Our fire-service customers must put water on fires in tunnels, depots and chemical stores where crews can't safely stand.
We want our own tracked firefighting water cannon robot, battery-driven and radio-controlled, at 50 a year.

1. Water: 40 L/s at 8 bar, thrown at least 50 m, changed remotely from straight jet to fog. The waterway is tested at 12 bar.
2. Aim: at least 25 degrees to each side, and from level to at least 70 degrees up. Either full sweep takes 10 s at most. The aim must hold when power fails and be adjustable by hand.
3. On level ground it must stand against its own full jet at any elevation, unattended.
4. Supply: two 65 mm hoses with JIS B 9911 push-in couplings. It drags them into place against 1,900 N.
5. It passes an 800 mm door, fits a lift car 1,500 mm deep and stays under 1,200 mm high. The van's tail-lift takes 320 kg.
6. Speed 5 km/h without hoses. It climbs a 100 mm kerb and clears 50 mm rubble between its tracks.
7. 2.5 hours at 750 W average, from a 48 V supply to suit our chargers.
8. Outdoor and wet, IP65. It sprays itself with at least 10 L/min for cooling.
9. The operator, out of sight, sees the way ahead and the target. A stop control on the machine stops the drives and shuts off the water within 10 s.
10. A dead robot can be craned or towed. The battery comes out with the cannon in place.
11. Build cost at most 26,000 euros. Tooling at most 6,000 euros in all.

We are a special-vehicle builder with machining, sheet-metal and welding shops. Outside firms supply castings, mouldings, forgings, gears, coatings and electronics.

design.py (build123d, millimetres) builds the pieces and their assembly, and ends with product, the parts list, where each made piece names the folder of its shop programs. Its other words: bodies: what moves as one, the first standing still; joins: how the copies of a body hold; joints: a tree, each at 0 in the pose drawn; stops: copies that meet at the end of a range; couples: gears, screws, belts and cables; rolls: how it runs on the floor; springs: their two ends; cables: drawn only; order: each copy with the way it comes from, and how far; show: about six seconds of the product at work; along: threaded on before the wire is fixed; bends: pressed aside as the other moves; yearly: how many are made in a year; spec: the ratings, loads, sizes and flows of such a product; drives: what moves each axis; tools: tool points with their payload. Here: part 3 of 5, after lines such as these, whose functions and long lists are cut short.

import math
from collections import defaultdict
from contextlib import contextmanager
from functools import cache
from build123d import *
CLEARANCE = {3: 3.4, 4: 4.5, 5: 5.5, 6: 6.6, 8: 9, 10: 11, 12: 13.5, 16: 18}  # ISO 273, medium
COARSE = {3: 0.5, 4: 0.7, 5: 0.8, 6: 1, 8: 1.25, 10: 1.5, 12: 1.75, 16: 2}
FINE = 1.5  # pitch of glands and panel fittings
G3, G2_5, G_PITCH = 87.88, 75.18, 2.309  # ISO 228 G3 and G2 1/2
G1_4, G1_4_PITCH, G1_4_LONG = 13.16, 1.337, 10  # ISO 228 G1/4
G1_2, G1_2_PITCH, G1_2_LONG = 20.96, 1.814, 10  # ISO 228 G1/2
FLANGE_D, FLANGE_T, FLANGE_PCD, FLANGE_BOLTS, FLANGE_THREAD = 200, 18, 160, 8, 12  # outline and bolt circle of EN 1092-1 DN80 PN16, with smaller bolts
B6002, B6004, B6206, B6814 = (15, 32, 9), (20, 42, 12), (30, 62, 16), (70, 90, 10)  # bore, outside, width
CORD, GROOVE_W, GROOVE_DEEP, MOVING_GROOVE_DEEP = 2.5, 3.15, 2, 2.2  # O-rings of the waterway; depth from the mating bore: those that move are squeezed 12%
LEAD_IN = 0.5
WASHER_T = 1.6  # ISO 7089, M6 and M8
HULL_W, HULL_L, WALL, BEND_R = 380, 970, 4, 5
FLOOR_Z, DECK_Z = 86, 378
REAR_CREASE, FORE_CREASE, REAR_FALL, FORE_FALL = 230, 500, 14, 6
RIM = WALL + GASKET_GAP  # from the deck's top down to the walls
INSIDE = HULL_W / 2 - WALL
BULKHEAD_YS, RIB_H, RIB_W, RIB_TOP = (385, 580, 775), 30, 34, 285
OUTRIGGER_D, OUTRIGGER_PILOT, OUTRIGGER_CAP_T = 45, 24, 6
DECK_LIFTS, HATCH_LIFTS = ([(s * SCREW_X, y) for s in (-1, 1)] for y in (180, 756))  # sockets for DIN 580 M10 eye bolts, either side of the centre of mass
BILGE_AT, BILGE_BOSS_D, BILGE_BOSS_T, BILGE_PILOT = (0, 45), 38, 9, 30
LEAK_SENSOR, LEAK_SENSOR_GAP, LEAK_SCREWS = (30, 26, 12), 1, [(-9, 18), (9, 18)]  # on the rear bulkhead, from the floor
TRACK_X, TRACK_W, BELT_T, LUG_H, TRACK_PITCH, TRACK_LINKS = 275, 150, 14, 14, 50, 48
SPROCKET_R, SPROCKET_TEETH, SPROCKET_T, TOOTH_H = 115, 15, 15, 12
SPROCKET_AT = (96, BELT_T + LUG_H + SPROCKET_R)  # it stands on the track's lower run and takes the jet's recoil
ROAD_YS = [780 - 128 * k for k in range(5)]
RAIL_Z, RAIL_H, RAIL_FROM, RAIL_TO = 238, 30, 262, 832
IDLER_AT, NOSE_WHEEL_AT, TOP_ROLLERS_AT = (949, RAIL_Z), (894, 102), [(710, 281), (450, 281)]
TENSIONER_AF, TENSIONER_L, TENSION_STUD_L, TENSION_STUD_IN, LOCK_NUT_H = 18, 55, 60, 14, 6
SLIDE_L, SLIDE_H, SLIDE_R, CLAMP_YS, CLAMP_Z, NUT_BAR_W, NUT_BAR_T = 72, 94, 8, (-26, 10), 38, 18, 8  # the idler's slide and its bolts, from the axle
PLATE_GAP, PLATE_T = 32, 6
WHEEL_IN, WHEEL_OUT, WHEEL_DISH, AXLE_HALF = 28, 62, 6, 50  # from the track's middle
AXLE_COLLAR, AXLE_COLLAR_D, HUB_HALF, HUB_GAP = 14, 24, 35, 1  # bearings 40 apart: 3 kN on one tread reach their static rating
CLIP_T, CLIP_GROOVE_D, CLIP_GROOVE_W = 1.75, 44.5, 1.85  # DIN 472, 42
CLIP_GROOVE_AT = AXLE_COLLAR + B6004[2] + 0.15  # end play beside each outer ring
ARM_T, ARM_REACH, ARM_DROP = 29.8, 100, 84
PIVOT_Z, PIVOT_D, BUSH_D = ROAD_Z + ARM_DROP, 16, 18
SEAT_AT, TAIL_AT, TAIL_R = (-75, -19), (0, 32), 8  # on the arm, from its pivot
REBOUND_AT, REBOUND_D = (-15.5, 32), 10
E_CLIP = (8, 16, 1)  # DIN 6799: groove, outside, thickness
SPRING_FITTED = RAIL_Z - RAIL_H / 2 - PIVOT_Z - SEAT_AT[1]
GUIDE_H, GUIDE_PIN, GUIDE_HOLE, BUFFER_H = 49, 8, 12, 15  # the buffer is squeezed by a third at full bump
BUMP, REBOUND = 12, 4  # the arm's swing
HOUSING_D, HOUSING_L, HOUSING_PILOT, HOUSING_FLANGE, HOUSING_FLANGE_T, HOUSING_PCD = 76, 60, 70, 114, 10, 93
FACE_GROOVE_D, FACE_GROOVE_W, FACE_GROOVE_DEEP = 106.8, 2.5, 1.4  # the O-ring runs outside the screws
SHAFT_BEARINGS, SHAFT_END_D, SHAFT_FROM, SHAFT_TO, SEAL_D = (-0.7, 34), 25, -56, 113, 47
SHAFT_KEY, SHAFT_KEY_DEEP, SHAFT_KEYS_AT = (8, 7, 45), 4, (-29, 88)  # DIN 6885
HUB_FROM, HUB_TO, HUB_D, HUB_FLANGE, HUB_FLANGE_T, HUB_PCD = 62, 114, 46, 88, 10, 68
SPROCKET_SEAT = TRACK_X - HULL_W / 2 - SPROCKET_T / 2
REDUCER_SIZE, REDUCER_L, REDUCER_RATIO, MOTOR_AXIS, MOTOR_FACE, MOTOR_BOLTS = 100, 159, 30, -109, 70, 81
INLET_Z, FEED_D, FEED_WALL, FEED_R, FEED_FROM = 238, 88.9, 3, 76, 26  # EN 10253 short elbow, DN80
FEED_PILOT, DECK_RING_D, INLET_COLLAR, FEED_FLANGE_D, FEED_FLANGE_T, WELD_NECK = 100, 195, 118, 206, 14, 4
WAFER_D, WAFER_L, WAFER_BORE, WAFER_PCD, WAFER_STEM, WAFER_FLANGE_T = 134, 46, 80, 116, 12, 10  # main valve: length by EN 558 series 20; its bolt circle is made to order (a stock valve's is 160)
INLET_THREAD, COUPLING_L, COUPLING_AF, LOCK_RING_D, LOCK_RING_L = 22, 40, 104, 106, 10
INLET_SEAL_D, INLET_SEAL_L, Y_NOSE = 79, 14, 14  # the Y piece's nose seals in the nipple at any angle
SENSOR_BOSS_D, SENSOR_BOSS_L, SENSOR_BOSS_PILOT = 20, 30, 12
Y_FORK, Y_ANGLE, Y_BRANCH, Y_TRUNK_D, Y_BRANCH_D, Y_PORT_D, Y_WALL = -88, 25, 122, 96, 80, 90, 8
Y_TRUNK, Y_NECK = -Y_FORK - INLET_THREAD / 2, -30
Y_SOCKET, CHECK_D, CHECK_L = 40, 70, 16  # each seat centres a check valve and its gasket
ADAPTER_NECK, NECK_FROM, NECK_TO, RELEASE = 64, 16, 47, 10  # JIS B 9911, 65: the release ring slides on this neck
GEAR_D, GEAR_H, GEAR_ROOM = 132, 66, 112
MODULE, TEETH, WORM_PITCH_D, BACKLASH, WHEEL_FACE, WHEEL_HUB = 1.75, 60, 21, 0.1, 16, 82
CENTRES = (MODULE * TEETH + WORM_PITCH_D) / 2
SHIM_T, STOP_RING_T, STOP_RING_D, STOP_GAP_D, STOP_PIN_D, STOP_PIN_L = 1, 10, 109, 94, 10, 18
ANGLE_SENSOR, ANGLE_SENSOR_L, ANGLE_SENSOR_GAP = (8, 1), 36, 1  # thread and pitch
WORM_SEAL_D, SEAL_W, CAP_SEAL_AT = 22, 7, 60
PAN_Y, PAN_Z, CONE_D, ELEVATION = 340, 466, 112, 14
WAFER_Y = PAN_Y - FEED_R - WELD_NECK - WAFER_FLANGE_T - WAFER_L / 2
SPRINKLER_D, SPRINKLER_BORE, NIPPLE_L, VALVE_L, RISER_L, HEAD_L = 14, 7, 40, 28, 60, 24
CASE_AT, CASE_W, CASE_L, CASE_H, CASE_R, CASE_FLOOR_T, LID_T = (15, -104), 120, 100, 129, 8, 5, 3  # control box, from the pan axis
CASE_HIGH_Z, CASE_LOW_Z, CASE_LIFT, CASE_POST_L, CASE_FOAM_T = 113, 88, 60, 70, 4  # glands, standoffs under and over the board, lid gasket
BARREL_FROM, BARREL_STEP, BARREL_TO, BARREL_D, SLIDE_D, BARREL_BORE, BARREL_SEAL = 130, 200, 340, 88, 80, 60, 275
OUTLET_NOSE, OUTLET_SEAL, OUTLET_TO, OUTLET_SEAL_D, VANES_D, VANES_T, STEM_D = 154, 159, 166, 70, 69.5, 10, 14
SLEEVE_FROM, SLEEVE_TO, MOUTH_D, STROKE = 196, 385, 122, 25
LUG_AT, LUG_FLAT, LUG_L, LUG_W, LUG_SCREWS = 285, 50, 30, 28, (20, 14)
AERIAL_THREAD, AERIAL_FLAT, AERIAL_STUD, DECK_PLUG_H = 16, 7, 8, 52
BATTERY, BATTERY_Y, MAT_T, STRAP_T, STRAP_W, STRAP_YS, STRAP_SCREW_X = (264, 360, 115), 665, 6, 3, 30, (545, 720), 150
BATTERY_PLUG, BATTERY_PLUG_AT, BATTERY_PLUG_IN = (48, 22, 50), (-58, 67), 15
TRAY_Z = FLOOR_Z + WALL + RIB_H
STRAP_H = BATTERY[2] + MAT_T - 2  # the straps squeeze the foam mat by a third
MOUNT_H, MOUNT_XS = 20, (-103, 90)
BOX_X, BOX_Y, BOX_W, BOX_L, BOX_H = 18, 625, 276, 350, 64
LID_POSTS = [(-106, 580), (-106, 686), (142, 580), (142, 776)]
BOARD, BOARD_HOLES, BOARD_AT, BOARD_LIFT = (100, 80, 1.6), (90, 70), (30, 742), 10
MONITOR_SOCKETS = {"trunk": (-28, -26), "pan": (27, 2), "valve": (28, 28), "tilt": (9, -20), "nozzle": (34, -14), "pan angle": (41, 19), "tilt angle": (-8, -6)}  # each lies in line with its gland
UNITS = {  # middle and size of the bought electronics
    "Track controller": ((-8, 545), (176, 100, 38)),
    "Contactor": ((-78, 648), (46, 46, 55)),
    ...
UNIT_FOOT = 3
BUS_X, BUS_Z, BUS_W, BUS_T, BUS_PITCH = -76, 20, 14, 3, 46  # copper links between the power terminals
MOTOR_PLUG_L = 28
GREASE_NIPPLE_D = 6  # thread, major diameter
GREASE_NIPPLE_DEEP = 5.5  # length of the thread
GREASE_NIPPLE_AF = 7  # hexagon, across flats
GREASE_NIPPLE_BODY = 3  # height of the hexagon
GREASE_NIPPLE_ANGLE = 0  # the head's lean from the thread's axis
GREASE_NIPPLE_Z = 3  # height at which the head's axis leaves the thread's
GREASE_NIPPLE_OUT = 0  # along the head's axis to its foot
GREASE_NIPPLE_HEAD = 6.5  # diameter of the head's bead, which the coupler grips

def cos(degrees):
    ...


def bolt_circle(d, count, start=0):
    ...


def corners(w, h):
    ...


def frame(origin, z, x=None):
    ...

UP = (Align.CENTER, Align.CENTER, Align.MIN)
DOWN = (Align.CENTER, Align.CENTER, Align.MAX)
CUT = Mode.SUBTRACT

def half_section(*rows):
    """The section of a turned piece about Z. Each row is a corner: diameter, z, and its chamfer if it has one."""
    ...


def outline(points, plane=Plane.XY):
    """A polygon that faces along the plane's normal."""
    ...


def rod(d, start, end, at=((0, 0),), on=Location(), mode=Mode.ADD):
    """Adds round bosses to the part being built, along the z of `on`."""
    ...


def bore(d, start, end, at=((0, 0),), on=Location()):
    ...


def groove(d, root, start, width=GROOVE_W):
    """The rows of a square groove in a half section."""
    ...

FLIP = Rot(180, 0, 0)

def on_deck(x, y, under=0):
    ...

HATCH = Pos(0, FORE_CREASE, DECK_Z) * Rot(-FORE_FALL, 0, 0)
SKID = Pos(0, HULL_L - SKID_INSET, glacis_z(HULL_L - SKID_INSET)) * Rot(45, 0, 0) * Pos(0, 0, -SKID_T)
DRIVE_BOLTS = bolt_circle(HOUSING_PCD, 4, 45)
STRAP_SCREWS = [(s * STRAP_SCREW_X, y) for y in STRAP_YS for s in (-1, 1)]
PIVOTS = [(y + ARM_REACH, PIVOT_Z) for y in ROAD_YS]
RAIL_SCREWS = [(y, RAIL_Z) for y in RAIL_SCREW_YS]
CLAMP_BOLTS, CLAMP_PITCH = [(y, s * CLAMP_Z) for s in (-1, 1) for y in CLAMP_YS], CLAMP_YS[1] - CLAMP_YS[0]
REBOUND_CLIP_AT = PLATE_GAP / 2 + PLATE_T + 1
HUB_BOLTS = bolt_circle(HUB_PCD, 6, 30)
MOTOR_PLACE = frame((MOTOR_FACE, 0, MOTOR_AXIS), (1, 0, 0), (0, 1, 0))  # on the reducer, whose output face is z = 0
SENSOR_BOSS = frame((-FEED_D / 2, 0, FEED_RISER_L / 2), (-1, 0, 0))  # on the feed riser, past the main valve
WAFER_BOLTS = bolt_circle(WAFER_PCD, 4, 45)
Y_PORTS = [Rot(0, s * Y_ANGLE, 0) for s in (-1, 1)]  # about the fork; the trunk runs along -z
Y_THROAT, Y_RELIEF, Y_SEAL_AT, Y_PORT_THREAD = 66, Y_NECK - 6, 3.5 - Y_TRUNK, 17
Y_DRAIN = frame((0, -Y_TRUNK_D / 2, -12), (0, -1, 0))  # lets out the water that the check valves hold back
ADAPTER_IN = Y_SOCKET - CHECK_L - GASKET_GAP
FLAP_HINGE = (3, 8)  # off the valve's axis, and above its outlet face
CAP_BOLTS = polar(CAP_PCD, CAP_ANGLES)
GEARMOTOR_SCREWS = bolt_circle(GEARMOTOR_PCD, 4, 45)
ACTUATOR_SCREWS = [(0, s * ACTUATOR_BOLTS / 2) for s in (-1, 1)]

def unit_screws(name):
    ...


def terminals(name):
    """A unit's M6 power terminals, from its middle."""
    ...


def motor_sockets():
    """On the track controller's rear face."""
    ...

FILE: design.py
def make_electronics_lid():
    with BuildPart() as lid:
        with BuildSketch(Pos(BOX_X, BOX_Y)):
            RectangleRounded(BOX_W, BOX_L, 10)
        extrude(amount=LID_T)
        bore(CLEARANCE[3] + 0.4, 0, LID_T, LID_POSTS)
    return lid.part


CASE_POSTS = corners(*BOARD_HOLES)
CASE_GLANDS = {name: frame((x, CASE_L / 2, CASE_HIGH_Z), (0, 1, 0), (0, 0, 1)) if name in ("tilt", "nozzle") else frame((CASE_W / 2, y, CASE_HIGH_Z if "angle" in name else CASE_LOW_Z), (1, 0, 0), (0, 0, 1))
               for name, (x, y) in MONITOR_SOCKETS.items()}
CASE_TAPS = [(place, 16 if name == "trunk" else 12) for name, place in CASE_GLANDS.items()]
CASE_BOLTS = CAP_BOLTS[:2] + CAP_BOLTS[4:]


def make_control_box_floor():
    """About the pan axis: its fork lies under four of the cap's screws."""
    reach, tips, root = GEAR_D / 2 + 4, 16, CASE_AT[1] + CASE_L / 2 - 30
    with BuildPart() as floor:
        with BuildSketch() as plan:
            add(outline([(-reach, tips), (-reach, -40), (CASE_AT[0] - CASE_W / 2, root), (reach, root), (reach, tips)]))
            Circle(46, mode=CUT)
            fillet(plan.vertices().group_by(Axis.Y)[-1], 4)
            with Locations(CASE_AT):
                RectangleRounded(CASE_W, CASE_L, CASE_R)
        extrude(amount=CASE_FLOOR_T)
        bore(CLEARANCE[5] + 0.3, 0, CASE_FLOOR_T, CASE_BOLTS)
        bore(3, 0, CASE_FLOOR_T, CASE_POSTS, Pos(*CASE_AT))
    return floor.part


def case_ring(high, wall):
    with BuildPart() as ring:
        with BuildSketch():
            RectangleRounded(CASE_W, CASE_L, CASE_R)
            RectangleRounded(CASE_W - 2 * wall, CASE_L - 2 * wall, CASE_R - wall, mode=CUT)
        extrude(amount=high)
    return ring.part


def make_control_box():
    with BuildPart() as case:
        add(case_ring(CASE_H, WALL))
        for place, thread in CASE_TAPS:
            bore(thread, -WALL, 0, on=place)
    return case.part


def make_control_box_gasket():
    return case_ring(CASE_FOAM_T, WALL + 2)


def make_control_box_lid():
    with BuildPart() as lid:
        with BuildSketch():
            RectangleRounded(CASE_W + 2, CASE_L + 2, CASE_R + 1)
        extrude(amount=LID_T)
        bore(CLEARANCE[3] + 0.4, 0, LID_T, CASE_POSTS)
    return lid.part


def bare_board():
    with BuildPart() as board:
        Box(*BOARD, align=UP)
        bore(3.2, 0, BOARD[2], corners(*BOARD_HOLES))
    return board.part


def make_main_board():
    return bare_board()


def make_monitor_board():
    return bare_board()


def make_unit(name):
    """A cased unit with screw feet."""
    size = UNITS[name][1]
    with BuildPart() as unit:
        Box(*size, align=UP)
        with Locations(*[(x, y, UNIT_FOOT) for x, y in unit_screws(name)]):
            Box(10, 10, size[2], align=UP, mode=CUT)
        bore(3.6, 0, UNIT_FOOT, unit_screws(name))
        for at in terminals(name):
            with Locations((*at, BUS_Z)):
                Box(BUS_W + 2, 16, size[2], align=UP, mode=CUT)
            bore(6, BUS_Z - 10, BUS_Z, [at])
        if name == "Track controller":
            for socket in motor_sockets():
                bore(22, -12, 0, on=socket)
    return unit.part


def make_motor_plug():
    with BuildPart() as plug:
        revolve(half_section((0, -12), (22, -12, LEAD_IN), (22, 0), (26, 0), (26, MOTOR_PLUG_L, 3), (0, MOTOR_PLUG_L)))
    return plug.part


BATTERY_SOCKET = frame((BATTERY_PLUG_AT[0], BATTERY[1] / 2 - BATTERY_PLUG_IN, BATTERY_PLUG_AT[1]), (0, 1, 0), (1, 0, 0))


def make_battery():
    with BuildPart() as pack:
        Box(*BATTERY, align=UP)
        fillet(pack.edges().filter_by(Axis.Y), 5)
        for grip in (Pos(s * 70, 10, BATTERY[2]) for s in (-1, 1)):  # two sunk handles, under the hatch
            with Locations(grip):
                Box(80, 120, 40, align=DOWN, mode=CUT)
            rod(14, -60, 60, on=grip * frame((0, 0, -8), (0, 1, 0)))
        with Locations(BATTERY_SOCKET):
            Box(*BATTERY_PLUG, align=UP, mode=CUT)
    return pack.part


def make_battery_plug():
    with BuildPart() as plug:
        Box(*BATTERY_PLUG, align=UP)
        chamfer(plug.edges().group_by(Axis.Z)[0], 1)
    return plug.part


def make_leak_sensor():
    """y rises from the hull's floor; z = 0 lies on the bulkhead."""
    with BuildPart() as sensor:
        with Locations((0, LEAK_SENSOR_GAP)):
            Box(*LEAK_SENSOR, align=(Align.CENTER, Align.MIN, Align.MIN))
        bore(4, 0, 8, LEAK_SCREWS)
    return sensor.part


def make_deck_socket():
    with BuildPart() as socket:
        rod(16, -10, 0)
        hexagon(19, 0, 4)
        rod(12, 4, 16)
    return socket.part


def make_deck_plug():
    with BuildPart() as plug:
        revolve(half_section((12, 7), (18, 7, 1), *groove(18, 16, 19, 2), (18, 40), (12, DECK_PLUG_H), (0, DECK_PLUG_H), (0, 16), (12, 16)))
    return plug.part


def panel_unit(behind, *front):
    """A round unit on an M22 barrel; z = 0 is the panel's face."""
    with BuildPart() as unit:
        revolve(half_section((0, -behind), (19, -behind), (19, -14), (22, -14), (22, 0), *front, (0, front[-1][1])))
    return unit.part


def make_stop_button():
    return panel_unit(47, (30, 0), (30, 5, 1), (16.1, 5), (16.1, -13))


def make_stop_button_head():
    with BuildPart() as head:
        revolve(half_section((0, -8), (16, -8), (16, 10), (40, 10, 1), (40, 28, 3), (0, 29)))
    return head.part

def make_key_switch():
    with BuildPart() as switch:
        add(panel_unit(45, (30, 0), (30, 9, 2), (19, 9), (19, 12, 1)))
        with Locations((0, 0, 12)):
            Box(2, 9, 8, align=DOWN, mode=CUT)
        with Locations((0, 11.5, 0)):
            Box(3, 2.4, 1.6, align=DOWN)
    return switch.part


def make_switch_contacts():
    """The contact carrier that clips on behind the panel."""
    with BuildPart() as contacts:
        with Locations((0, 0, -20)):
            Box(30, 38, 25, align=DOWN)
        bore(19, -45, -20)
    return contacts.part


def make_vent():
    with BuildPart() as vent:
        rod(12, -8, 6)
        hexagon(16, 0, 4)
    return vent.part


def make_charging_socket():
    return panel_unit(30, (27, 0), (27, 3), (22, 3), (22, 9, 1.5))


def make_headlamp():
    return panel_unit(20, (50, 0), (58, 10), (58, 28, 1), (50, 28), (50, 26))


def make_driving_camera():
    return panel_unit(30, (34, 0), (34, 18, 2), (20, 18), (20, 16))


def make_ultrasonic_sensor():
    return panel_unit(24, (28, 0), (28, 5, 1), (18, 5), (18, 4))


AERIAL_SEAT = Pos(0, 0, 18) * Rot(-REAR_FALL, 0, 0) * Pos(0, 0, 14)  # upright on the sloping deck


def make_aerial_mount():
    with BuildPart() as mount:
        revolve(half_section((0, -12), (AERIAL_THREAD, -12), (AERIAL_THREAD, 0), (24, 0), (24, 8, 1), (18, 8), (18, 24, 2), (0, 24)))
        with Locations((AERIAL_FLAT, 0, 0)):
            Box(2, AERIAL_THREAD, 12, align=(Align.MIN, Align.CENTER, Align.MAX), mode=CUT)
        rod(13, -14, 0, on=AERIAL_SEAT)
        rod(AERIAL_STUD, 0, 10, on=AERIAL_SEAT)
    return mount.part


def make_whip_aerial():
    with BuildPart() as aerial:
        revolve(half_section((AERIAL_STUD, 0), (12, 0), (12, 16), (9, 20), (9, 56), (4, 56), (4, 530), (0, 530), (0, 12), (AERIAL_STUD, 12)))
    return aerial.part


def make_rod_aerial():
    with BuildPart() as aerial:
        revolve(half_section((AERIAL_STUD, 0), (13, 0), (13, 36), (20, 36), (20, 300, 2), (0, 300), (0, 12), (AERIAL_STUD, 12)))
    return aerial.part


# ================================================================ standard parts

SCREW_HEADS = {  # diameter, height, key
    "ISO4762": {3: (5.5, 3, 2.5), 4: (7, 4, 3), 5: (8.5, 5, 4), 6: (10, 6, 5), 8: (13, 8, 6), 12: (18, 12, 10)},
    "ISO7380": {6: (10.5, 3.3, 4), 8: (14, 4.4, 5), 10: (17.5, 5.5, 6)},
}


def hexagon(flats, start, end, mode=Mode.ADD):
    extrude(outline(bolt_circle(flats / cos(30), 6), Plane.XY.offset(start)), end - start, mode=mode)


def make_screw(standard, d, length):
    head, high, key = SCREW_HEADS[standard][d]
    with BuildPart() as screw:
        revolve(half_section((0, -length), (d, -length, d / 10), (d, 0), (0, 0)))
        rod(head, 0, high)
        fillet(screw.edges().sort_by(Axis.Z)[-1], high * (0.8 if standard == "ISO7380" else 0.1))
        hexagon(key, high * 0.45, high, CUT)
    return screw.part


def make_set_screw(d, length):
    with BuildPart() as screw:
        revolve(half_section((0, -length), (d, -length, d / 9), (d, 0), (0, 0)))
        hexagon(d / 2, -0.4 * d, 0, CUT)
    return screw.part


def make_nut(d, flats, high):
    with BuildPart() as nut:
        hexagon(flats, 0, high)
        bore(d, 0, high)
    return nut.part


def make_ring(inside, outside, high):
    with BuildPart() as ring:
        revolve(half_section((inside, 0), (outside, 0), (outside, high), (inside, high)))
    return ring.part


def make_bearing_ring(size, outer):
    d, outside, wide = size
    parting = d + (outside - d) * (0.65 if size == B6814 else 0.32)
    land, far, play = (parting + 0.1, outside, 0.01) if outer else (parting, d, 0)
    with BuildPart() as ring:
        revolve(half_section((land, 0), *groove(land, land - 1.2, wide / 3 + play, wide / 3 - 2 * play), (land, wide), (far, wide), (far, 0)))
    return ring.part


def make_circlip(inside, outside, thick, gap=8):
    with BuildPart() as clip:
        add(make_ring(inside, outside, thick))
        Box(outside, gap, 3 * thick, align=(Align.MAX, Align.CENTER, Align.CENTER), mode=CUT)
    return clip.part


def make_o_ring(inside, cord=CORD):
    with BuildPart() as ring:
        Torus((inside + cord) / 2, cord / 2)
    return ring.part


def make_shaft_seal(d, outside):
    with BuildPart() as seal:
        revolve(half_section((d, 0), (d + 4, 0), (d + 4, 5), (outside - 4, 5), (outside - 4, 0), (outside, 0), (outside, SEAL_W), (d, SEAL_W), (d, 6), (d + 2, 4), (d, 1)))
    return seal.part


def make_grease_nipple_nipple():
    lean = math.radians(GREASE_NIPPLE_ANGLE)
    along = (math.sin(lean), 0, math.cos(lean))
    with BuildPart() as nipple:
        Cylinder(GREASE_NIPPLE_D / 2, GREASE_NIPPLE_DEEP, align=(Align.CENTER, Align.CENTER, Align.MAX))
        chamfer(nipple.edges().group_by(Axis.Z)[0], 0.6)
        with BuildSketch():
            RegularPolygon(GREASE_NIPPLE_AF / 2, 6, major_radius=False, rotation=30)  # a flat faces +x
        extrude(amount=GREASE_NIPPLE_BODY)
        with BuildSketch(Plane(origin=(0, 0, GREASE_NIPPLE_Z), x_dir=(along[2], 0, -along[0]), z_dir=(0, -1, 0))):  # half the head
            f = GREASE_NIPPLE_OUT
            Polygon((0, 0), (3, 0), (3, f), (2.45, f + 1.4), (2.45, f + 2.8), (GREASE_NIPPLE_HEAD / 2, f + 3.8), (GREASE_NIPPLE_HEAD / 2, f + 4.9), (1.6, f + 7.5), (0, f + 7.5), align=None)
        revolve(axis=Axis((0, 0, GREASE_NIPPLE_Z), along))
        with Locations(Plane(origin=(0, 0, GREASE_NIPPLE_Z), x_dir=(along[2], 0, -along[0]), z_dir=along).offset(GREASE_NIPPLE_OUT + 7.5)):
            Cylinder(1, 1, mode=Mode.SUBTRACT)
            with Locations((0, 0, -0.9)):
                Sphere(0.9)  # the ball that closes it
        with Locations((0, 0, -GREASE_NIPPLE_DEEP)):
            Cylinder(1.25, GREASE_NIPPLE_DEEP + GREASE_NIPPLE_Z, align=(Align.CENTER, Align.CENTER, Align.MIN), mode=Mode.SUBTRACT)
    return nipple.part


def make_dowel(d, length):
    with BuildPart() as dowel:
        rod(d, 0, length)
        chamfer(dowel.edges().filter_by(GeomType.CIRCLE), d / 10)
    return dowel.part


def make_arm_bush():
    with BuildPart() as bush:
        revolve(half_section((PIVOT_D, -11), (BUSH_D, -11, 0.3), (BUSH_D, 0), (24, 0), (24, 1), (PIVOT_D, 1)))
    return bush.part


def make_key(key):
    with BuildPart() as bar:
        with BuildSketch(Plane.YZ):
            SlotOverall(key[2], key[0], rotation=90)
        extrude(amount=key[1])
    return bar.part


def make_bump_stop():
    with BuildPart() as buffer:
        revolve(half_section((0, -10), (6, -10), (6, 0), (20, 0), (20, 5), (17, BUFFER_H, 1), (0, BUFFER_H)))
    return buffer.part


def make_rubber_mount():
    with BuildPart() as mount:
        rod(20, 0, MOUNT_H)
        bore(6, 0, 6)
        bore(6, MOUNT_H - 6, MOUNT_H)
    return mount.part


def make_clinch_stud():
    with BuildPart() as stud:
        rod(6, 0, 8)
        rod(6.1, 0, STRAP_T)  # knurled head
    return stud.part


def make_standoff(length, stud):
    with BuildPart() as standoff:
        hexagon(5.5, 0, length)
        rod(3, -stud, 0)
        bore(3, length - 7, length)
    return standoff.part


def make_grommet():
    with BuildPart() as grommet:
        revolve(half_section((5.2, -WALL), (9.3, -WALL), (9.3, 0), (13, 0), (13, 2, 1), (5.2, 2)))
    return grommet.part


def make_gland(thread):
    flats, high, cable = {12: (15, 22, 6.5), 16: (19, 25, 10)}[thread]
    with BuildPart() as gland:
        revolve(half_section((0, -8), (thread, -8), (thread, 5.5), (flats + 1.7, 5.5), (flats + 1.7, high, 2.5), (0, high)))
        hexagon(flats, 0, 3.5)
        bore(cable, -8, high)
    return gland.part


# ================================================================ parts list

STEEL, S355, C45, STAINLESS, ALUMINIUM = "mild steel S235", "structural steel S355", "steel C45", "stainless steel 304", "aluminium 6061-T6"
RED, WHITE, BLACK, ANODISED, RUBBER = "#d81e2c paint", "white paint", "black paint", "black anodised", "black rubber"
pieces = {}


def thread(male, d, start, end, pitch=None, on=Location()):
    return {"male": male, "d": d, "pitch": pitch or COARSE[d], "from": (on * Pos(0, 0, start)).position, "to": (on * Pos(0, 0, end)).position}


def made(material, finish, *names):
    for name in names:
        pieces[name] = {"folder": name.lower().replace(" ", "_"), "material": material, "finish": finish}


def bought(name, sold_as, material=None, finish=None, grams=None, **more):
    pieces[name] = {key: value for key, value in dict(bought=sold_as, material=material, finish=finish, grams=grams, **more).items() if value}


made(STEEL, RED, "Belly", "Hull side", "Nose plate", "Bulkhead", "Battery tray", "Hatch frame", "Deck frame", "Deck", "Hatch", "Mast doubler", "Skid plate", "Ballast", "Tow eye", "Lifting socket", "Bilge boss")
made(STEEL, BLACK, "Outrigger", "Hub cap")
made(C45, BLACK, "Outrigger cap")
made(STEEL, WHITE, "Mast foot", "Mast tube", "Mast head")
made(STEEL, "zinc steel", "Battery strap")
made(S355, BLACK, "Side plate", "Sprocket hub", "Bearing housing", "Idler", "Nut bar")
made("wear steel 450 HB", BLACK, "Sprocket")
made(C45, "blackened steel", "Sprocket shaft")
made(S355, "blackened steel", "Pan stop ring", "Tilt stop ring")
made("stainless steel 420", "stainless steel", "Worm")
made("copper", "tin-plated", "Bus bar")
made("spring steel", BLACK, "Suspension spring")
made("stainless steel 303", "stainless steel", "Pivot pin", "Rebound pin", "Wheel axle", "Tensioner")
made(STAINLESS, "stainless steel", "Feed pipe", "Feed riser", "Valve flange", "Feed flange", "Inlet nipple", "Swivel spigot", "Sprinkler nipple", "Sprinkler riser", "Sensor boss", "Nozzle vanes", "Baffle stem", "Baffle", "Actuator bracket", "Type plate")
made(STAINLESS, WHITE, "Pedestal flange", "Pedestal cone", "Loop pipe", "Outlet nipple", "Swivel cap")
made(STAINLESS, BLACK, "Control box", "Control box floor", "Control box lid", "Sleeve lug")
made(ALUMINIUM, ANODISED, "Spring rail", "Suspension arm", "Spring guide", "Roller housing", "Wheel hub", "Idler slide", "Road wheel", "Roller", "Gear housing", "Motor plate", "Worm cover", "Handwheel", "Nozzle barrel", "Pattern sleeve")
made(ALUMINIUM, "aluminium", "Inlet coupling", "Lock ring")
made("aluminium A356", "aluminium", "Y piece")
made("aluminium 5052-H32", "aluminium", "Electronics box", "Electronics lid")
made("foam", RUBBER, "Hatch gasket", "Deck gasket", "Control box gasket", "Battery mat")  # closed-cell EPDM
made("rubber CR", RUBBER, "Tyre")
made("rubber EPDM", RUBBER, "Rear cable comb", "Front cable comb")
made("FR4", "green plastic", "Main board", "Monitor board")

PLANNED_THREADS = {
    "Inlet nipple": [thread(True, G3, -INLET_THREAD, -5, G_PITCH)],
    "Inlet coupling": [thread(False, G3, 0, COUPLING_L, G_PITCH)],
    "Y piece": [thread(True, G3, Y_NOSE - Y_TRUNK, Y_RELIEF, G_PITCH), *(thread(False, G2_5, Y_BRANCH, Y_BRANCH - 17, G_PITCH, port) for port in Y_PORTS)],
    "Lock ring": [thread(False, G3, 0, LOCK_RING_L, G_PITCH)],
    "Outlet nipple": [thread(True, G2_5, BARREL_FROM + 5, OUTLET_NOSE, G_PITCH)],
    "Nozzle barrel": [thread(False, G2_5, BARREL_FROM, OUTLET_NOSE - 5, G_PITCH)],
    "Sprinkler nipple": [thread(True, G1_4, NIPPLE_L - G1_4_LONG, NIPPLE_L, G1_4_PITCH)],
    "Sprinkler riser": [thread(True, G1_4, at, at + G1_4_LONG, G1_4_PITCH) for at in (0, RISER_L - G1_4_LONG)],
    "Sensor boss": [thread(False, G1_4, SENSOR_BOSS_L, SENSOR_BOSS_L - 13, G1_4_PITCH)],
}
for name, threads in PLANNED_THREADS.items():
    pieces[name]["threads"] = threads

# Every screw and stud is set with medium thread lock, which also seals those that pass into the hull; G1/4 threads take pipe sealant.
LOCKED_M6, LOCKED_M8 = "Button screw M6 with thread lock", "Button screw M8 with thread lock"
SCREWS = {
    "Deck screw": ("ISO7380", 6, 12), LOCKED_M6: ("ISO7380", 6, 10), LOCKED_M8: ("ISO7380", 8, 20),
    "Outrigger bolt": ("ISO4762", 12, 65), "Flange bolt": ("ISO4762", FLANGE_THREAD, 40), "Cover screw": ("ISO7380", 10, 16), "Clamp bolt": ("ISO4762", 8, 55), "Valve bolt": ("ISO4762", 8, 80),
    "Cap screw M8": ("ISO4762", 8, 25), "Cap screw M6": ("ISO4762", 6, 16), "Motor screw": ("ISO4762", 6, 20), "Cap screw M5": ("ISO4762", 5, 16), "Long cap screw M5": ("ISO4762", 5, 20),
    "Motor plate screw": ("ISO4762", 4, 25), "Worm cover screw": ("ISO4762", 4, 20), "Gearmotor screw": ("ISO4762", 4, 12), "Cap screw M4": ("ISO4762", 4, 10), "Cap screw M3": ("ISO4762", 3, 8),
}
for name, (standard, d, length) in SCREWS.items():
    bought(name, f"{standard} M{d}x{length}", finish=RED if name in ("Deck screw", "Cover screw") else "stainless steel")
bought("Set screw", "ISO4026 M4x4")
bought("Key hole plug", "ISO4026 M6x6", finish="stainless steel")
bought("Stop pin", f"ISO2338 {STOP_PIN_D}x{STOP_PIN_L}", finish="stainless steel")
bought("Rebound pin clip", f"DIN6799 {E_CLIP[0]}", finish="stainless steel")
bought("Sensor nut", "ISO4035 M8x1", finish="stainless steel")
bought("Shim ring", "shim ring DIN 988 70 x 80 x 1, chosen to take up the end play", "steel", "steel", 9)
bought("Grease nipple", "grease nipple M6, DIN 71412 A, straight", "zinc steel", "zinc steel", 3.1, threads=[thread(True, GREASE_NIPPLE_D, -GREASE_NIPPLE_DEEP, 0)])
bought("Tension stud", f"ISO4026 M12x{TENSION_STUD_L}", finish="stainless steel")
bought("Lock nut", "ISO4035 M12", finish="stainless steel")
bought("Weld nut", "hexagon weld nut DIN 929 M6", STEEL, RED, 2.5, threads=[thread(False, 6, 0, 5)])
bought("Washer M6", "ISO7089 M6", finish="stainless steel")
bought("Washer M8", "ISO7089 M8", finish="stainless steel")
bought("Valve nut", "ISO4032 M8", finish="stainless steel")
bought("Sealing washer", "NYLON M3")
bought("Bonded seal", "bonded seal M8, 8.7 x 14 x 1, nitrile, 400 bar", "zinc steel", "zinc steel", 0.5)
bought("Drain plug", "hexagon socket pipe plug DIN 906 R1/4", STAINLESS, "stainless steel", 9, threads=[thread(True, G1_4, -Y_WALL, 2, G1_4_PITCH)])
bought("Bilge plug", "hexagon socket pipe plug DIN 906 R1/2", STAINLESS, "stainless steel", 23, threads=[thread(True, G1_2, -G1_2_LONG, 0, G1_2_PITCH)])
bought("Vent", "membrane pressure vent M12 x 1.5, IP67", "PA6", "black plastic", 3, threads=[thread(True, 12, 0, -8, FINE)])
bought("Clinch stud", "self-clinching flush stud M6 x 8 with knurled head", STEEL, "zinc steel", 2, threads=[thread(True, 6, STRAP_T, 8)])
for ring in ("inner", "outer"):
    bought(f"Wheel bearing {ring} ring", "sealed ball bearing 6004-2RS, 20 x 42 x 12, 5 kN static, greased for life", "bearing steel", "ground steel", 22 if ring == "inner" else 47)
    bought(f"Worm bearing {ring} ring", "BEARING 6002")
    bought(f"Shaft bearing {ring} ring", "ball bearing 6206-2RS, 30 x 62 x 16, 11.2 kN", "bearing steel", "ground steel", 60 if ring == "inner" else 140)
    bought(f"Swivel bearing {ring} ring", "thin section ball bearing 6814-2RS, 70 x 90 x 10, 13 kN", "bearing steel", "ground steel", 70)
bought("Wheel circlip", "bore circlip DIN 472 42 x 1.75, groove 44.5 x 1.85", "spring steel", "blackened steel", 5, flexible=True)
bought("Swivel circlip", "shaft circlip DIN 471 70 x 2.5, groove 67 x 2.65", "spring steel", "blackened steel", 22, flexible=True)
bought("Arm bush", "flanged composite bush 16 x 18 x 12, flange 24", "mild steel strip with sintered bronze and PTFE lining", "tin-plated steel", 6.3)
bought("Bump stop", "conical polyurethane buffer 20 x 15, 95 Shore A, stud M6 x 10", "rubber PU", RUBBER, 11, threads=[thread(True, 6, 0, -10)])
bought("Rubber track", f"rubber track belt {TRACK_W} x {TRACK_PITCH} x {TRACK_LINKS}, flame-retardant, with steel cords and cores", "rubber", RUBBER, 15300)
bought("Shaft key", "parallel key DIN 6885 A 8 x 7 x 45", C45, "steel", 19)
bought("Wheel key", "parallel key DIN 6885 A 6 x 6 x 36", C45, "steel", 10)
bought("Handwheel pin", "spring pin ISO 8752 4 x 22", "spring steel", "blackened steel", 1.4)
bought("Shaft seal", "rotary shaft seal 30 x 47 x 7, type AS, nbr", "rubber", RUBBER, 16)
bought("Worm seal", "rotary shaft seal 12 x 22 x 7, type A, nbr", "rubber", RUBBER, 4)
bought("Wheel seal", "rotary shaft seal 20 x 42 x 7, type AS, nbr", "rubber", RUBBER, 13)
bought("V-ring", "axial lip seal V-75A, nbr", "rubber", RUBBER, 8)
bought("Guide ring", "slit guide ring 80 x 77 x 6.1, filled PTFE", "PTFE", "brown plastic", 6, flexible=True)
bought("Cap O-ring", "ORING 108x2.5")
bought("Housing O-ring", "ORING 105x1.8")
bought("Deck O-ring", f"ORING {DECK_RING_D}x1.8")
bought("Swivel O-ring", "ORING 65.5x2.5")
bought("Sleeve O-ring", "ORING 75.5x2.5")
bought("Flange O-ring", "ORING 96x2.5")
bought("Inlet O-ring", "ORING 75x2.5")
bought("Outlet O-ring", "ORING 66x2.5")
bought("Vane cushion", "rubber washer 69 x 60 x 4, EPDM", "rubber EPDM", RUBBER, 4)
bought("Wall gasket", f"flat gasket {INLET_COLLAR} x 88 x 2, EPDM", "rubber EPDM", RUBBER, 12)
bought("Port gasket", "flat gasket G2 1/2, 70 x 60 x 2, EPDM", "rubber EPDM", RUBBER, 2)
bought("Feed elbow", "butt-weld elbow EN 10253 DN80, 88.9 x 3, R 76", STAINLESS, "stainless steel", 760)
bought("Outlet elbow", "butt-weld elbow EN 10253 DN65, 76.1 x 5, R 63.5", STAINLESS, WHITE, 880)
bought("Riser bend", "hot-formed butt-weld elbow 90 degrees, 1 D, 76.1 x 5, R 76, with a 7 mm branch hole", STAINLESS, WHITE, 1050)
bought("Return bend", "hot-formed butt-weld return bend 180 degrees, 1 D, 76.1 x 5, R 76", STAINLESS, WHITE, 2110)
bought("Worm wheel", f"throated worm wheel, module {MODULE}, {TEETH} teeth, single start, centres {CENTRES:g}, 90 N m, finish-bored 70 with keyway", "phosphor bronze", "bronze", 865)

REDUCER = f"two-stage right-angle planetary reducer size {REDUCER_SIZE}, {REDUCER_RATIO}:1, 180 N m, hollow output 25"
bought("Reducer", REDUCER, "steel", "grey paint", 7300, threads=[*(thread(False, 8, 0, -15, on=Pos(*at)) for at in DRIVE_BOLTS), *(thread(False, 6, 0, -14, on=MOTOR_PLACE * Pos(*at)) for at in corners(MOTOR_BOLTS, MOTOR_BOLTS))])
bought("Reducer output", REDUCER, "steel", "steel", 1000)
bought("Reducer input", REDUCER, "steel", "steel", 200)
TRACK_MOTOR = "brushless motor 100 mm, 48 V 1500 W, 4.8 N m to 3000 rpm, 4200 rpm with field weakening, Hall encoder, thermistor, spring-applied brake 8 N m, IP67"
bought("Track motor", TRACK_MOTOR, "steel", BLACK, 6400)
bought("Track motor rotor", TRACK_MOTOR, "steel", "steel", 320)
GEARMOTOR = "planetary gear motor 42 mm, 24 V, 110 rpm, 2.7 N m, encoder, IP67"
bought("Gearmotor", GEARMOTOR, "steel", BLACK, 700, threads=[thread(False, 4, 0, -8, on=Pos(*at)) for at in GEARMOTOR_SCREWS])
bought("Gearmotor shaft", GEARMOTOR, C45, "steel", 16)
ACTUATOR = f"in-line electric linear actuator 24 V 12 W, 400 N, 6 mm/s, stroke {STROKE}, end switches and potentiometer, IP67"
bought("Nozzle actuator", ACTUATOR, ALUMINIUM, ANODISED, 420, threads=[thread(False, 4, 0, 10, on=Pos(*at)) for at in ACTUATOR_SCREWS])
bought("Actuator rod", ACTUATOR, STAINLESS, "stainless steel", 50, threads=[thread(False, 6, LUG_AT - BARREL_FROM, LUG_AT - BARREL_FROM - 14)])
CAMERA = "pan-tilt dome camera 12 V 15 W with infrared, geared motors and encoders, IP67"
bought("Camera base", CAMERA, ALUMINIUM, BLACK, 900)
bought("Camera dome", CAMERA, ALUMINIUM, BLACK, 500)
bought("Camera head", CAMERA, ALUMINIUM, "dark grey paint", 300)
MAIN_VALVE = "wafer butterfly valve DN80, 16 bar, EPDM liner, with modulating gear motor actuator 24 V 15 W, 30 N m, 6 s, potentiometer, PWM input, fail-closed, IP67"
bought("Main valve", MAIN_VALVE, ALUMINIUM, "dark grey paint", 2400)
bought("Main valve disc", MAIN_VALVE, STAINLESS, "stainless steel", 320)
CHECK_VALVE = "dual-plate check valve insert DN65, 16 bar"
bought("Check valve", CHECK_VALVE, STAINLESS, "stainless steel", 140)
bought("Check flap", CHECK_VALVE, STAINLESS, "stainless steel", 22)
bought("Sprinkler valve", "solenoid water valve 2/2, G1/4, 24 V 6 W, 16 bar, IP67", "brass", BLACK, 150, threads=[thread(False, G1_4, at, at + G1_4_LONG, G1_4_PITCH) for at in (0, VALVE_L - G1_4_LONG)])
bought("Sprinkler head", "full-cone spray nozzle G1/4 with swirl insert, 90 degrees, 12 L/min at 8 bar", STAINLESS, "stainless steel", 22, threads=[thread(False, G1_4, 0, 14, G1_4_PITCH)])
bought("Pressure transmitter", "pressure transmitter G1/4, 0 to 16 bar, 24 V, output 0 to 10 V, IP67", STAINLESS, "stainless steel", 80, threads=[thread(True, G1_4, 0, -G1_4_LONG, G1_4_PITCH)])
bought("Angle sensor", "inductive proximity sensor M8 x 1, flush, switching at 2 mm, 24 V, PNP, IP67", STAINLESS, "stainless steel", 12, threads=[thread(True, ANGLE_SENSOR[0], 0, ANGLE_SENSOR_L, ANGLE_SENSOR[1])])
bought("Leak sensor", "conductive water leak sensor 24 V, PNP, IP68", "PVC", "black plastic", 20, threads=[thread(False, 4, 0, 8, on=Pos(*at)) for at in LEAK_SCREWS])
HOSE_ADAPTER = "push-in fire hose coupling 65, male on G2 1/2, with release ring"
bought("Hose adapter", HOSE_ADAPTER, ALUMINIUM, "aluminium", 360, threads=[thread(True, G2_5, -ADAPTER_IN, -3, G_PITCH)])
bought("Release ring", HOSE_ADAPTER, ALUMINIUM, "aluminium", 44)
HOSE_COUPLING = "push-in fire hose coupling 65, female, with guard ring"
bought("Hose coupling", HOSE_COUPLING, ALUMINIUM, "aluminium", 400, prop=True)
bought("Coupling claws", HOSE_COUPLING, "stainless spring steel 301", "stainless steel", 14, prop=True, flexible=True)
bought("Coupling band", HOSE_COUPLING, "rubber", "#b5323c plastic", 50, prop=True)
bought("Hose sleeve", "binding guard of a fire hose 65", "rubber", "#b9b5a2 plastic", 70, prop=True)
bought("Fire hose", "lined fire hose 65, 16 bar", "rubber", "#2f66b0 plastic", 280, prop=True)

bought("Battery", "lithium-ion battery pack 48 V 50 Ah with BMS protection and thermistor, two handles and a power socket", "steel", "#27406e paint", 24000)
bought("Battery plug", "keyed two-pole power plug 120 A", "PC", "grey plastic", 70)
bought("Motor plug", "keyed latching hybrid plug, 3 x 60 A and 8 signal pins", "PA6", "black plastic", 35)
bought("Deck socket", "circular connector M12 L, 4 pins, panel, front mount M16, 63 V, 16 A, IP67", "brass", "nickel-plated", 22, threads=[thread(True, 16, 0, -10, FINE), thread(True, 12, 4, 16, 1)])
bought("Deck plug", "circular cable plug M12 L, 4 pins, 63 V, 16 A, IP67", "PA6", "black plastic", 25, threads=[thread(False, 12, 7, 16, 1)])
for name, sold_as, grams in (("Track controller", "two-channel brushless motor controller 48 V, 2 x 60 A, CAN, brake outputs with a release input, cooled through its base", 1000), ("Contactor", "DC contactor 48 V 150 A with precharge", 250), ("Main fuse", "fuse box 58 V: main fuse 100 A, blade fuses 2 x 15 A, 3 A and 2 A", 160),
                             ("Minus bar", "insulated one-pole distribution terminal block 125 A, 2 x 16 mm2 and 4 x 6 mm2", 70),
                             ("Converter 24 V", "DC-DC converter 48 V to 24 V 25 A with enable input", 320), ("Converter 12 V", "DC-DC converter 48 V to 12 V 5 A with enable input", 110),
                             ("Control radio", "radio control receiver 433 MHz, 12 V, CAN, aerial socket", 110), ("Video transmitter", "two-channel video transmitter 1.4 GHz, 12 V 8 W, aerial socket", 220)):
    bought(name, sold_as, ALUMINIUM, "dark grey paint", grams, threads=[thread(False, 6, BUS_Z, BUS_Z - 10, on=Pos(*at)) for at in terminals(name)])
for name, sold_as, finish, grams in (("Emergency stop button", "emergency stop button 22 mm, low 40 mm head, twist release, 2 NC, IP65", "black plastic", 45), ("Key switch", "panel key switch 22 mm, 2 positions, maintained, 2 NO, IP65", "chrome", 60),
                                     ("Charging socket", "capped charging socket M22, 4 pins, 60 V 15 A, IP67", "chrome", 45), ("Headlamp", "LED spot lamp 24 V 15 W, M22 mount, IP67", "chrome", 160),
                                     ("Driving camera", "infrared camera 12 V 3 W, M22 mount, IP67", BLACK, 70), ("Ultrasonic sensor", "ultrasonic obstacle sensor 24 V, M22, IP67", BLACK, 35)):
    bought(name, sold_as, ALUMINIUM, finish, grams, threads=[thread(True, 22, 0, -14, FINE)])
bought("Emergency stop button head", pieces["Emergency stop button"]["bought"], "PA6", "red plastic", 20)
for name in ("Emergency stop button", "Key switch"):
    bought(f"{name} contacts", pieces[name]["bought"], "PA6", "grey plastic", 24)
bought("Panel nut", "panel nut M22 x 1.5", "brass", "nickel-plated", 9, threads=[thread(False, 22, 0, 5, FINE)])
bought("Aerial mount", "angled bulkhead antenna mount M16 with flat and face seal", "brass", BLACK, 55, threads=[thread(True, AERIAL_THREAD, 0, -12, FINE), thread(True, AERIAL_STUD, 0, 10, on=AERIAL_SEAT)])
bought("Aerial nut", "panel nut M16 x 1.5", "brass", "nickel-plated", 6, threads=[thread(False, AERIAL_THREAD, 0, 5, FINE)])
bought("Whip aerial", "screw-on whip antenna 433 MHz", "steel", BLACK, 75, threads=[thread(False, AERIAL_STUD, 0, 12)])
bought("Rod aerial", "screw-on glass fibre antenna 1.4 GHz", "PA6", "grey plastic", 105, threads=[thread(False, AERIAL_STUD, 0, 12)])
bought("Grommet", "push-in rubber cable grommet 5 x 9", "rubber", RUBBER, 0.5)
bought("Small gland", "GLAND M12")
bought("Large gland", "GLAND M16")
bought("Rubber mount", "rubber buffer mount 20 x 20 M6, two tapped holes", "rubber", RUBBER, 16, threads=[thread(False, 6, at, at + 6) for at in (0, MOUNT_H - 6)])
STANDOFFS = {"Board standoff": (BOARD_LIFT, 4), "Lid post": (BOX_H - WALL, 4), "Control box standoff": (CASE_LIFT, 5), "Control box post": (CASE_POST_L, 6)}
for name, (length, stud) in STANDOFFS.items():
    bought(name, f"male-female hexagon standoff M3 x {length} + {stud}", "brass", "nickel-plated", length / 5, threads=[thread(True, 3, 0, -stud), thread(False, 3, length, length - 7)])


# ================================================================ assembly, step by step

places, bodies = defaultdict(list), defaultdict(list, hull=[])
order, joins, joints, stops, couples, springs, bends, drives, cables = ([] for _ in range(9))
benches, groups = [order], []
X, Y, Z = Vector(1, 0, 0), Vector(0, 1, 0), Vector(0, 0, 1)


def out(place):
    return place.z_axis.direction


def lift(place, z):
    return place * Pos(0, 0, z)


def spots(place, points, z=0):
    return [place * Pos(x, y, z) for x, y in points]


def copy(name, place, body="hull"):
    places[name].append(place)
    bodies[body].append(f"{name}-{len(places[name])}")
    return bodies[body][-1]


def step(names, *moves, **how):
    """The moves lead from the place outward."""
    if len(moves) == 1:
        how |= {"from": moves[0].normalized(), "travel": moves[0].length}
    elif moves:
        how["path"] = list(moves)
    benches[-1].append({"put": names, **how})
    return names


def put(name, place, *moves, body="hull", **how):
    return step([copy(name, place, body)], *moves, **how)[0]


def put_all(name, at, travel=30, body="hull"):
    """Each copy comes in along its own z; those that point the same way share a step."""
    ways = defaultdict(list)
    for place in at:
        ways[tuple(round(v, 6) + 0 for v in out(place))].append(copy(name, place, body))
    return [name for way, names in ways.items() for name in step(names, Vector(way) * travel)]


def screw_in(name, at, body="hull"):
    return put_all(name, at, SCREWS[name][2] + 2, body)


def join(how, first, *others):
    joins.extend([first, other, how] for other in others)


def hinge(body, on, place, **more):
    joints.append({"name": body, "type": "hinge", "on": on, "moves": body, "at": place.position, "axis": out(place), **more})
    return body


@contextmanager
def bench(name, *moves, **how):
    """Builds a group aside, then puts it in."""
    benches.append([])
    yield
    groups.append({"group": name, "steps": benches.pop()})
    step(["@" + name], *moves, **how)


def bearing(kind, place, move, fixed, turning):
    return step([copy(f"{kind} bearing outer ring", place, fixed), copy(f"{kind} bearing inner ring", place, turning)], move)


def panel_mount(name, place):
    unit = put(name, place, out(place) * 60)
    put("Panel nut", lift(place, -WALL) * FLIP, out(place) * -45)
    return unit


def build_hull():
    belly = put("Belly", Location())
    join("weld", belly, put("Bilge boss", Pos(*BILGE_AT, FLOOR_Z), Z * -30))
    skid = put("Skid plate", SKID, out(SKID) * -50)
    bulkheads = step([copy("Bulkhead", Plane.XZ.offset(-y - WALL / 2).location) for y in BULKHEAD_YS], Z * 300)
    with bench("battery tray", Z * 300):
        tray = put("Battery tray", Pos(0, 0, TRAY_Z))
        join("weld", tray, *put_all("Weld nut", [Pos(x, y, TRAY_Z) * FLIP for x, y in STRAP_SCREWS]))
    sides = [put("Hull side", Plane.YZ.offset(x).location, X * x) for x in (-HULL_W / 2, INSIDE)]
    nose = put("Nose plate", Location(), Y * 100)
    rails = []
    for name, place, lifts in (("Hatch frame", lift(HATCH, -RIM), HATCH_LIFTS), ("Deck frame", Location(), DECK_LIFTS)):
        with bench(name.lower(), Z * 100):
            rails.append(put(name, place))
            join("weld", rails[-1], *put_all("Lifting socket", [lift(on_deck(*at), -WALL) for at in lifts], -30))
    join("weld", belly, *sides, nose, rails[1], skid, *bulkheads)  # MIG, watertight
    join("weld", tray, *bulkheads[1:])
    join("weld", rails[0], nose, rails[1])
    for s, side in zip((-1, 1), sides):
        join("weld", side, nose, *rails, *bulkheads, *put_all("Outrigger", [frame((s * HULL_W / 2, y, RAIL_Z), X * s) for y in BULKHEAD_YS]))


LEAK_PLACE = frame((0, BULKHEAD_YS[0] - WALL / 2, FLOOR_Z + WALL), -Y, X)


def build_bilge():
    put_all("Bilge plug", [Pos(*BILGE_AT, FLOOR_Z - BILGE_BOSS_T) * FLIP])
    put("Leak sensor", LEAK_PLACE, Z * 300)
    screw_in("Cap screw M4", [at * FLIP for at in spots(LEAK_PLACE, LEAK_SCREWS, -WALL)])


def build_track_drive(s, side):
    seat, way = frame((s * HULL_W / 2, *SPROCKET_AT), X * s, Y), X * s
    case, body = lift(seat, -WALL), hinge(f"{side} sprocket", "hull", frame((s * TRACK_X, *SPROCKET_AT), -X))
    flange = case * MOTOR_PLACE
    rotor = hinge(f"{side} rotor", "hull", flange)
    with bench(f"{side} drive", way * -28, Z * 350):
        _, output, pinion = step([copy("Reducer", case), copy("Reducer output", case, body), copy("Reducer input", flange, rotor)])
        motor = step([copy("Track motor", flange), copy("Track motor rotor", flange, rotor)], Y * 60)
        screw_in("Motor screw", spots(flange, corners(MOTOR_BOLTS, MOTOR_BOLTS), 10))
    join("press", motor[1], pinion)  # the reducer's own clamp collar
    keys = [seat * Pos(SHAFT_END_D / 2 - SHAFT_KEY_DEEP, 0, at) for at in SHAFT_KEYS_AT]
    with bench(f"{side} bearing housing", way * 70):
        housing = put("Bearing housing", seat)
        far = bearing("Shaft", lift(seat, SHAFT_BEARINGS[1]), way * -70, "hull", body)
        shaft = put("Sprocket shaft", seat, way * -120, body=body)
        near = bearing("Shaft", lift(seat, SHAFT_BEARINGS[0]), way * -80, "hull", body)
        seal = put("Shaft seal", lift(seat, SHAFT_BEARINGS[1] + B6206[2] + 2), way * 70)
        put("Housing O-ring", lift(seat, FACE_GROOVE_DEEP / 2), way * -70)
        join("press", shaft, far[1], near[1], *step([copy("Shaft key", at, body) for at in keys], Y * 20))
        join("press", housing, seal)
    put_all("Bonded seal", spots(seat, DRIVE_BOLTS, HOUSING_FLANGE_T))
    screw_in("Cap screw M8", spots(seat, DRIVE_BOLTS, HOUSING_FLANGE_T + 1))
    put("Sprocket hub", seat, way * 60, body=body)
    put("Sprocket", lift(seat, SPROCKET_SEAT), way * 40, body=body)
    screw_in("Cap screw M8", spots(seat, HUB_BOLTS, SPROCKET_SEAT + SPROCKET_T), body)
    put("Hub cap", lift(seat, HUB_TO), way * 20, body=body)
    screw_in(LOCKED_M8, [lift(seat, HUB_TO + PLATE_T)], body)
    couples.append({"follows": rotor, "drive": body, "ratio": REDUCER_RATIO, "between": [pinion, output], "unit": True})
    # 4.8 N m x 30 x 0.92 on a pitch radius of 119: both tracks pull 2210 N for good, against 1900 N of hose and 300 N of rolling; 6.3 km/h
    drives.append({"joint": body, "by": motor, "rated": 132, "peak": 200, "speed": 840, "brake": True})

def fit_axle(name, hub, sleeve, sleeve_body):
    """A live axle slides into its sleeve with both bearings on, and floats between two circlips. Grease fills the room behind each seal."""
    body, ends = hinge(name, sleeve_body, hub * FLIP), (hub, hub * FLIP)
    with bench(f"{name} axle", X * 90):
        axle = put("Wheel axle", hub, body=body)
        join("press", axle, *(bearing("Wheel", lift(end, AXLE_COLLAR), out(end) * 50, sleeve_body, body)[1] for end in ends))
    for end in ends:
        join("snap", put("Wheel circlip", lift(end, CLIP_GROOVE_AT + CLIP_GROOVE_W - CLIP_T), out(end) * 30, body=sleeve_body), sleeve)
        join("press", sleeve, put("Wheel seal", lift(end, HUB_HALF - SEAL_W), out(end) * 30, body=sleeve_body))
    return body


def build_side_frame(s, side):
    middle, way = Plane.YZ.offset(s * TRACK_X).location, X * s
    inner, outer = (lift(middle, k * (PLATE_GAP + PLATE_T) / 2 - PLATE_T / 2) for k in (-s, s))
    wheels, arms = [], []
    with bench(f"{side} side frame", way * 120):
        put("Side plate", inner)
        step([copy("Pivot pin", at) for at in spots(middle, PIVOTS)], way * 40)
        screw_in(LOCKED_M8, [frame(at.position - way * (PLATE_GAP / 2 + PLATE_T), -way) for at in spots(middle, PIVOTS)])
        for k, pivot in enumerate(spots(middle, PIVOTS), 1):
            body = hinge(f"{side} arm {k}", "hull", pivot * FLIP, range=[-REBOUND, BUMP])
            hub, seat = pivot * Pos(-ARM_REACH, -ARM_DROP), Pos((pivot * Pos(*SEAT_AT)).position)
            with bench(body, way * 100):
                arm = put("Suspension arm", pivot, body=body)
                buffer = put("Bump stop", seat, Z * 20, body=body)
                sleeve = put("Wheel hub", hub, X * 60, body=body)
                join("press", arm, sleeve, *put_all("Arm bush", [lift(face, ARM_T / 2) for face in (pivot, pivot * FLIP)], body=body))
                wheels.append(("Road wheel", hub, fit_axle(f"{side} road wheel {k}", hub, sleeve, body)))
            arms.append((body, arm, buffer, seat))
        coils = put_all("Suspension spring", [seat for *_, seat in arms], 200)  # the arms hang down and the springs are slack until the rebound pins go in
        with bench(f"{side} spring rail", Z * 150):
            rail = put("Spring rail", Pos(s * TRACK_X, 0, RAIL_Z))
            guides = put_all("Spring guide", [lift(seat, SPRING_FITTED) * FLIP for *_, seat in arms])
            join("press", rail, *guides)
            tensioner = frame((s * TRACK_X, IDLER_AT[0] - SLIDE_L / 2 - TENSIONER_L, RAIL_Z), Y, Z)
            put("Tension stud", frame((s * TRACK_X, RAIL_TO - TENSION_STUD_IN + TENSION_STUD_L, RAIL_Z), Y), Y * 20)
            put("Lock nut", lift(tensioner, -LOCK_NUT_H), Y * 30)
            put("Tensioner", tensioner, Y * 30)
        screw_in(LOCKED_M8, [frame(at.position - way * (PLATE_GAP / 2 + PLATE_T), -way) for at in spots(middle, RAIL_SCREWS)])
        idler = middle * Pos(*IDLER_AT)
        with bench(f"{side} idler", way * 100):
            slide, sleeve = put("Idler slide", idler), put("Wheel hub", idler, X * 60)
            join("press", slide, sleeve)
            wheels.append(("Idler", idler, fit_axle(f"{side} idler", idler, sleeve, "hull")))
        for name, at in zip(("nose wheel", "front roller", "rear roller"), (NOSE_WHEEL_AT, *TOP_ROLLERS_AT)):
            with bench(f"{side} {name}", way * 100):
                hub = middle * Pos(*at)
                wheels.append(("Roller", hub, fit_axle(f"{side} {name}", hub, put("Roller housing", hub), "hull")))
        put("Side plate", outer, way * 60)
        screw_in(LOCKED_M8, [frame(at.position + way * (PLATE_GAP / 2 + PLATE_T), way) for at in spots(middle, PIVOTS + RAIL_SCREWS)])
        behind = -s * (PLATE_GAP / 2 + PLATE_T + NUT_BAR_T / 2) - NUT_BAR_T / 2
        step([copy("Nut bar", idler * Pos(0, k * CLAMP_Z, behind)) for k in (-1, 1)], way * -40)
        clamps = [frame(at.position + way * (PLATE_GAP / 2 + PLATE_T), way) for at in spots(idler, CLAMP_BOLTS)]
        put_all("Washer M8", clamps)
        screw_in("Clamp bolt", [lift(at, WASHER_T) for at in clamps])  # tightened once the track is tensioned
        through = [frame(at.position, -way, -Z) for at in spots(middle * Pos(*REBOUND_AT), PIVOTS)]
        pins = step([copy("Rebound pin", at) for at in through], way * 60)  # each arm is lifted with 90 N at its hub
        for pin, at in zip(pins, through):
            join("snap", put("Rebound pin clip", lift(at, REBOUND_CLIP_AT), Z * -15, way * -20), pin)
        for half in (Location(), FLIP):
            discs = put_wheels(wheels, half)
        for disc, (*_, body) in zip(discs, wheels):
            couples.append({"follows": body, "drive": f"{side} sprocket", "between": [disc, f"Sprocket-{(s + 3) // 2}"], "belt": f"Rubber track-{(s + 3) // 2}"})
    caps = [frame((s * (TRACK_X + PLATE_GAP / 2 + PLATE_T), y, RAIL_Z), way) for y in BULKHEAD_YS]
    put_all("Outrigger cap", caps)
    screw_in("Outrigger bolt", [lift(at, OUTRIGGER_CAP_T) for at in caps])
    put("Rubber track", middle, in_place="wound")  # an endless belt, levered over the wheels with the idler drawn back
    for (body, arm, buffer, seat), coil, pin, guide in zip(arms, coils, pins, guides):
        springs.append({"copy": coil, "from": ["hull", lift(seat, SPRING_FITTED).position], "to": [body, seat.position]})
        stops.extend([{"joint": body, "at": BUMP, "between": [guide, buffer]}, {"joint": body, "at": -REBOUND, "between": [arm, pin]}])
        bends.append([buffer, guide])


def put_wheels(wheels, half):
    """Screws one half of each twin wheel onto its axle; gives the copies that run on the track."""
    way = out(wheels[0][1] * half)
    treads = list(step([copy(disc, hub * half, body) for disc, hub, body in wheels], way * 50))
    for k, (disc, hub, body) in enumerate(wheels):
        if disc == "Road wheel":
            rim, treads[k] = treads[k], copy("Tyre", hub * half, body)
            join("glue", treads[k], rim)  # cold-bonded
    step(treads[:len(ROAD_YS)], way * 50)
    step([copy(LOCKED_M8, lift(hub * half, WHEEL_OUT - WHEEL_DISH), body) for _, hub, body in wheels], way * 30)
    return treads


INLET = frame((0, 0, INLET_Z), Y, X)
DECK_SEAT = on_deck(0, PAN_Y)
WAFER, FEED_RISER = lift(INLET, WAFER_Y), Pos(0, PAN_Y, INLET_Z + FEED_R)


def build_feed():
    with bench("feed", Y * 27, Z * 22, Y * 29, Z * 230):
        pipe = put("Feed pipe", INLET)
        join("weld", pipe, put("Inlet nipple", INLET, Y * -30), put("Valve flange", lift(WAFER * FLIP, WAFER_L / 2), Y * 30))  # TIG
        with bench("feed elbow", Y * 50):
            riser = put("Feed riser", FEED_RISER)
            boss = put("Sensor boss", FEED_RISER * SENSOR_BOSS, X * -30)
            elbow = put("Feed elbow", frame((0, PAN_Y - FEED_R, INLET_Z), Y, -Z), Z * -30)
            join("weld", riser, boss, elbow, put("Feed flange", DECK_SEAT, Z * 30))  # TIG
            join("weld", elbow, put("Valve flange", lift(WAFER, WAFER_L / 2), Y * -30))
            disc = hinge("main valve", "hull", frame(WAFER.position, X), range=[0, 90])
            valve = step([copy("Main valve", WAFER), copy("Main valve disc", WAFER, disc)], Y * -50)
        for name, face, travel in (("Valve bolt", WAFER * FLIP, 95), ("Valve nut", WAFER, 16)):
            for at in spots(face, WAFER_BOLTS):
                put(name, lift(at, WAFER_L / 2 + WAFER_FLANGE_T), out(face) * travel, X * math.copysign(150, at.position.X))
        put("Wall gasket", lift(INLET, WALL - 0.2), Y * -40)
        put("Pressure transmitter", lift(FEED_RISER * SENSOR_BOSS, SENSOR_BOSS_L), X * -50)
    put("Deck O-ring", lift(DECK_SEAT, -WALL - FACE_GROOVE_DEEP / 2), Z * 30)
    # The coupling is run on by hand. Snug flange bolts set the feed's height, then the coupling, with high-strength thread lock, its length; the bolts are tightened last.
    put("Inlet coupling", INLET * FLIP, Y * -30)
    drives.append({"joint": disc, "by": valve, "rated": 30, "peak": 35, "speed": 15})


def build_y_piece():
    fork = lift(INLET * FLIP, -Y_FORK)
    with bench("inlet fork", Y * -40):
        y_piece = put("Y piece", fork)
        put("Lock ring", lift(INLET * FLIP, COUPLING_L), Y * 50)
        put("Inlet O-ring", lift(fork, Y_SEAL_AT + GROOVE_W / 2), Y * 20)
    put_all("Drain plug", [fork * Y_DRAIN])
    for side, port in zip(("left", "right"), Y_PORTS):
        mouth = lift(fork * port, Y_BRANCH)
        seat, way = lift(mouth, -Y_SOCKET), out(mouth)
        valve = [copy("Check valve", seat)]
        for k in (1, 2):
            pin = seat * Rot(0, 0, 180 * k) * Pos(FLAP_HINGE[0], 0, FLAP_HINGE[1]) * Rot(0, 85, 0)  # held open by the flow
            valve.append(copy("Check flap", pin, hinge(f"{side} check flap {k}", "hull", pin * Rot(90, 0, 0), range=[0, 85], holds_by="load")))
        join("press", step(valve, way * 80)[0], y_piece)
        put("Port gasket", lift(seat, CHECK_L - 0.2), way * 40)
        release = f"{side} release ring"
        adapter, ring = step([copy("Hose adapter", mouth * Rot(0, 0, 90)), copy("Release ring", mouth, release)], way * 30)
        joints.append({"name": release, "type": "slide", "on": "hull", "moves": release, "at": lift(mouth, NECK_FROM).position, "axis": way, "range": [0, RELEASE]})
        stops.extend({"joint": release, "at": at, "between": [ring, adapter]} for at in (0, RELEASE))
        with bench(f"{side} hose", way * 50):
            coupling, claws, _ = step([copy("Hose coupling", mouth), copy("Coupling claws", mouth), copy("Coupling band", mouth)])
            hose = put("Fire hose", mouth, way * 70)
            join("crimp", hose, coupling, put("Hose sleeve", mouth, way * 420))  # bound on with wire under the sleeve
        join("snap", claws, adapter)
        bends.append([claws, ring])


PACK = Pos(0, BATTERY_Y, TRAY_Z + WALL + STRAP_H - BATTERY[2])


def fit_board(name, standoff, place, body):
    holes, high = corners(*BOARD_HOLES), STANDOFFS[standoff][0]
    put_all(standoff, spots(place, holes), 140, body)
    put(name, lift(place, high), Z * 100, body=body)
    return spots(place, holes, high + BOARD[2])
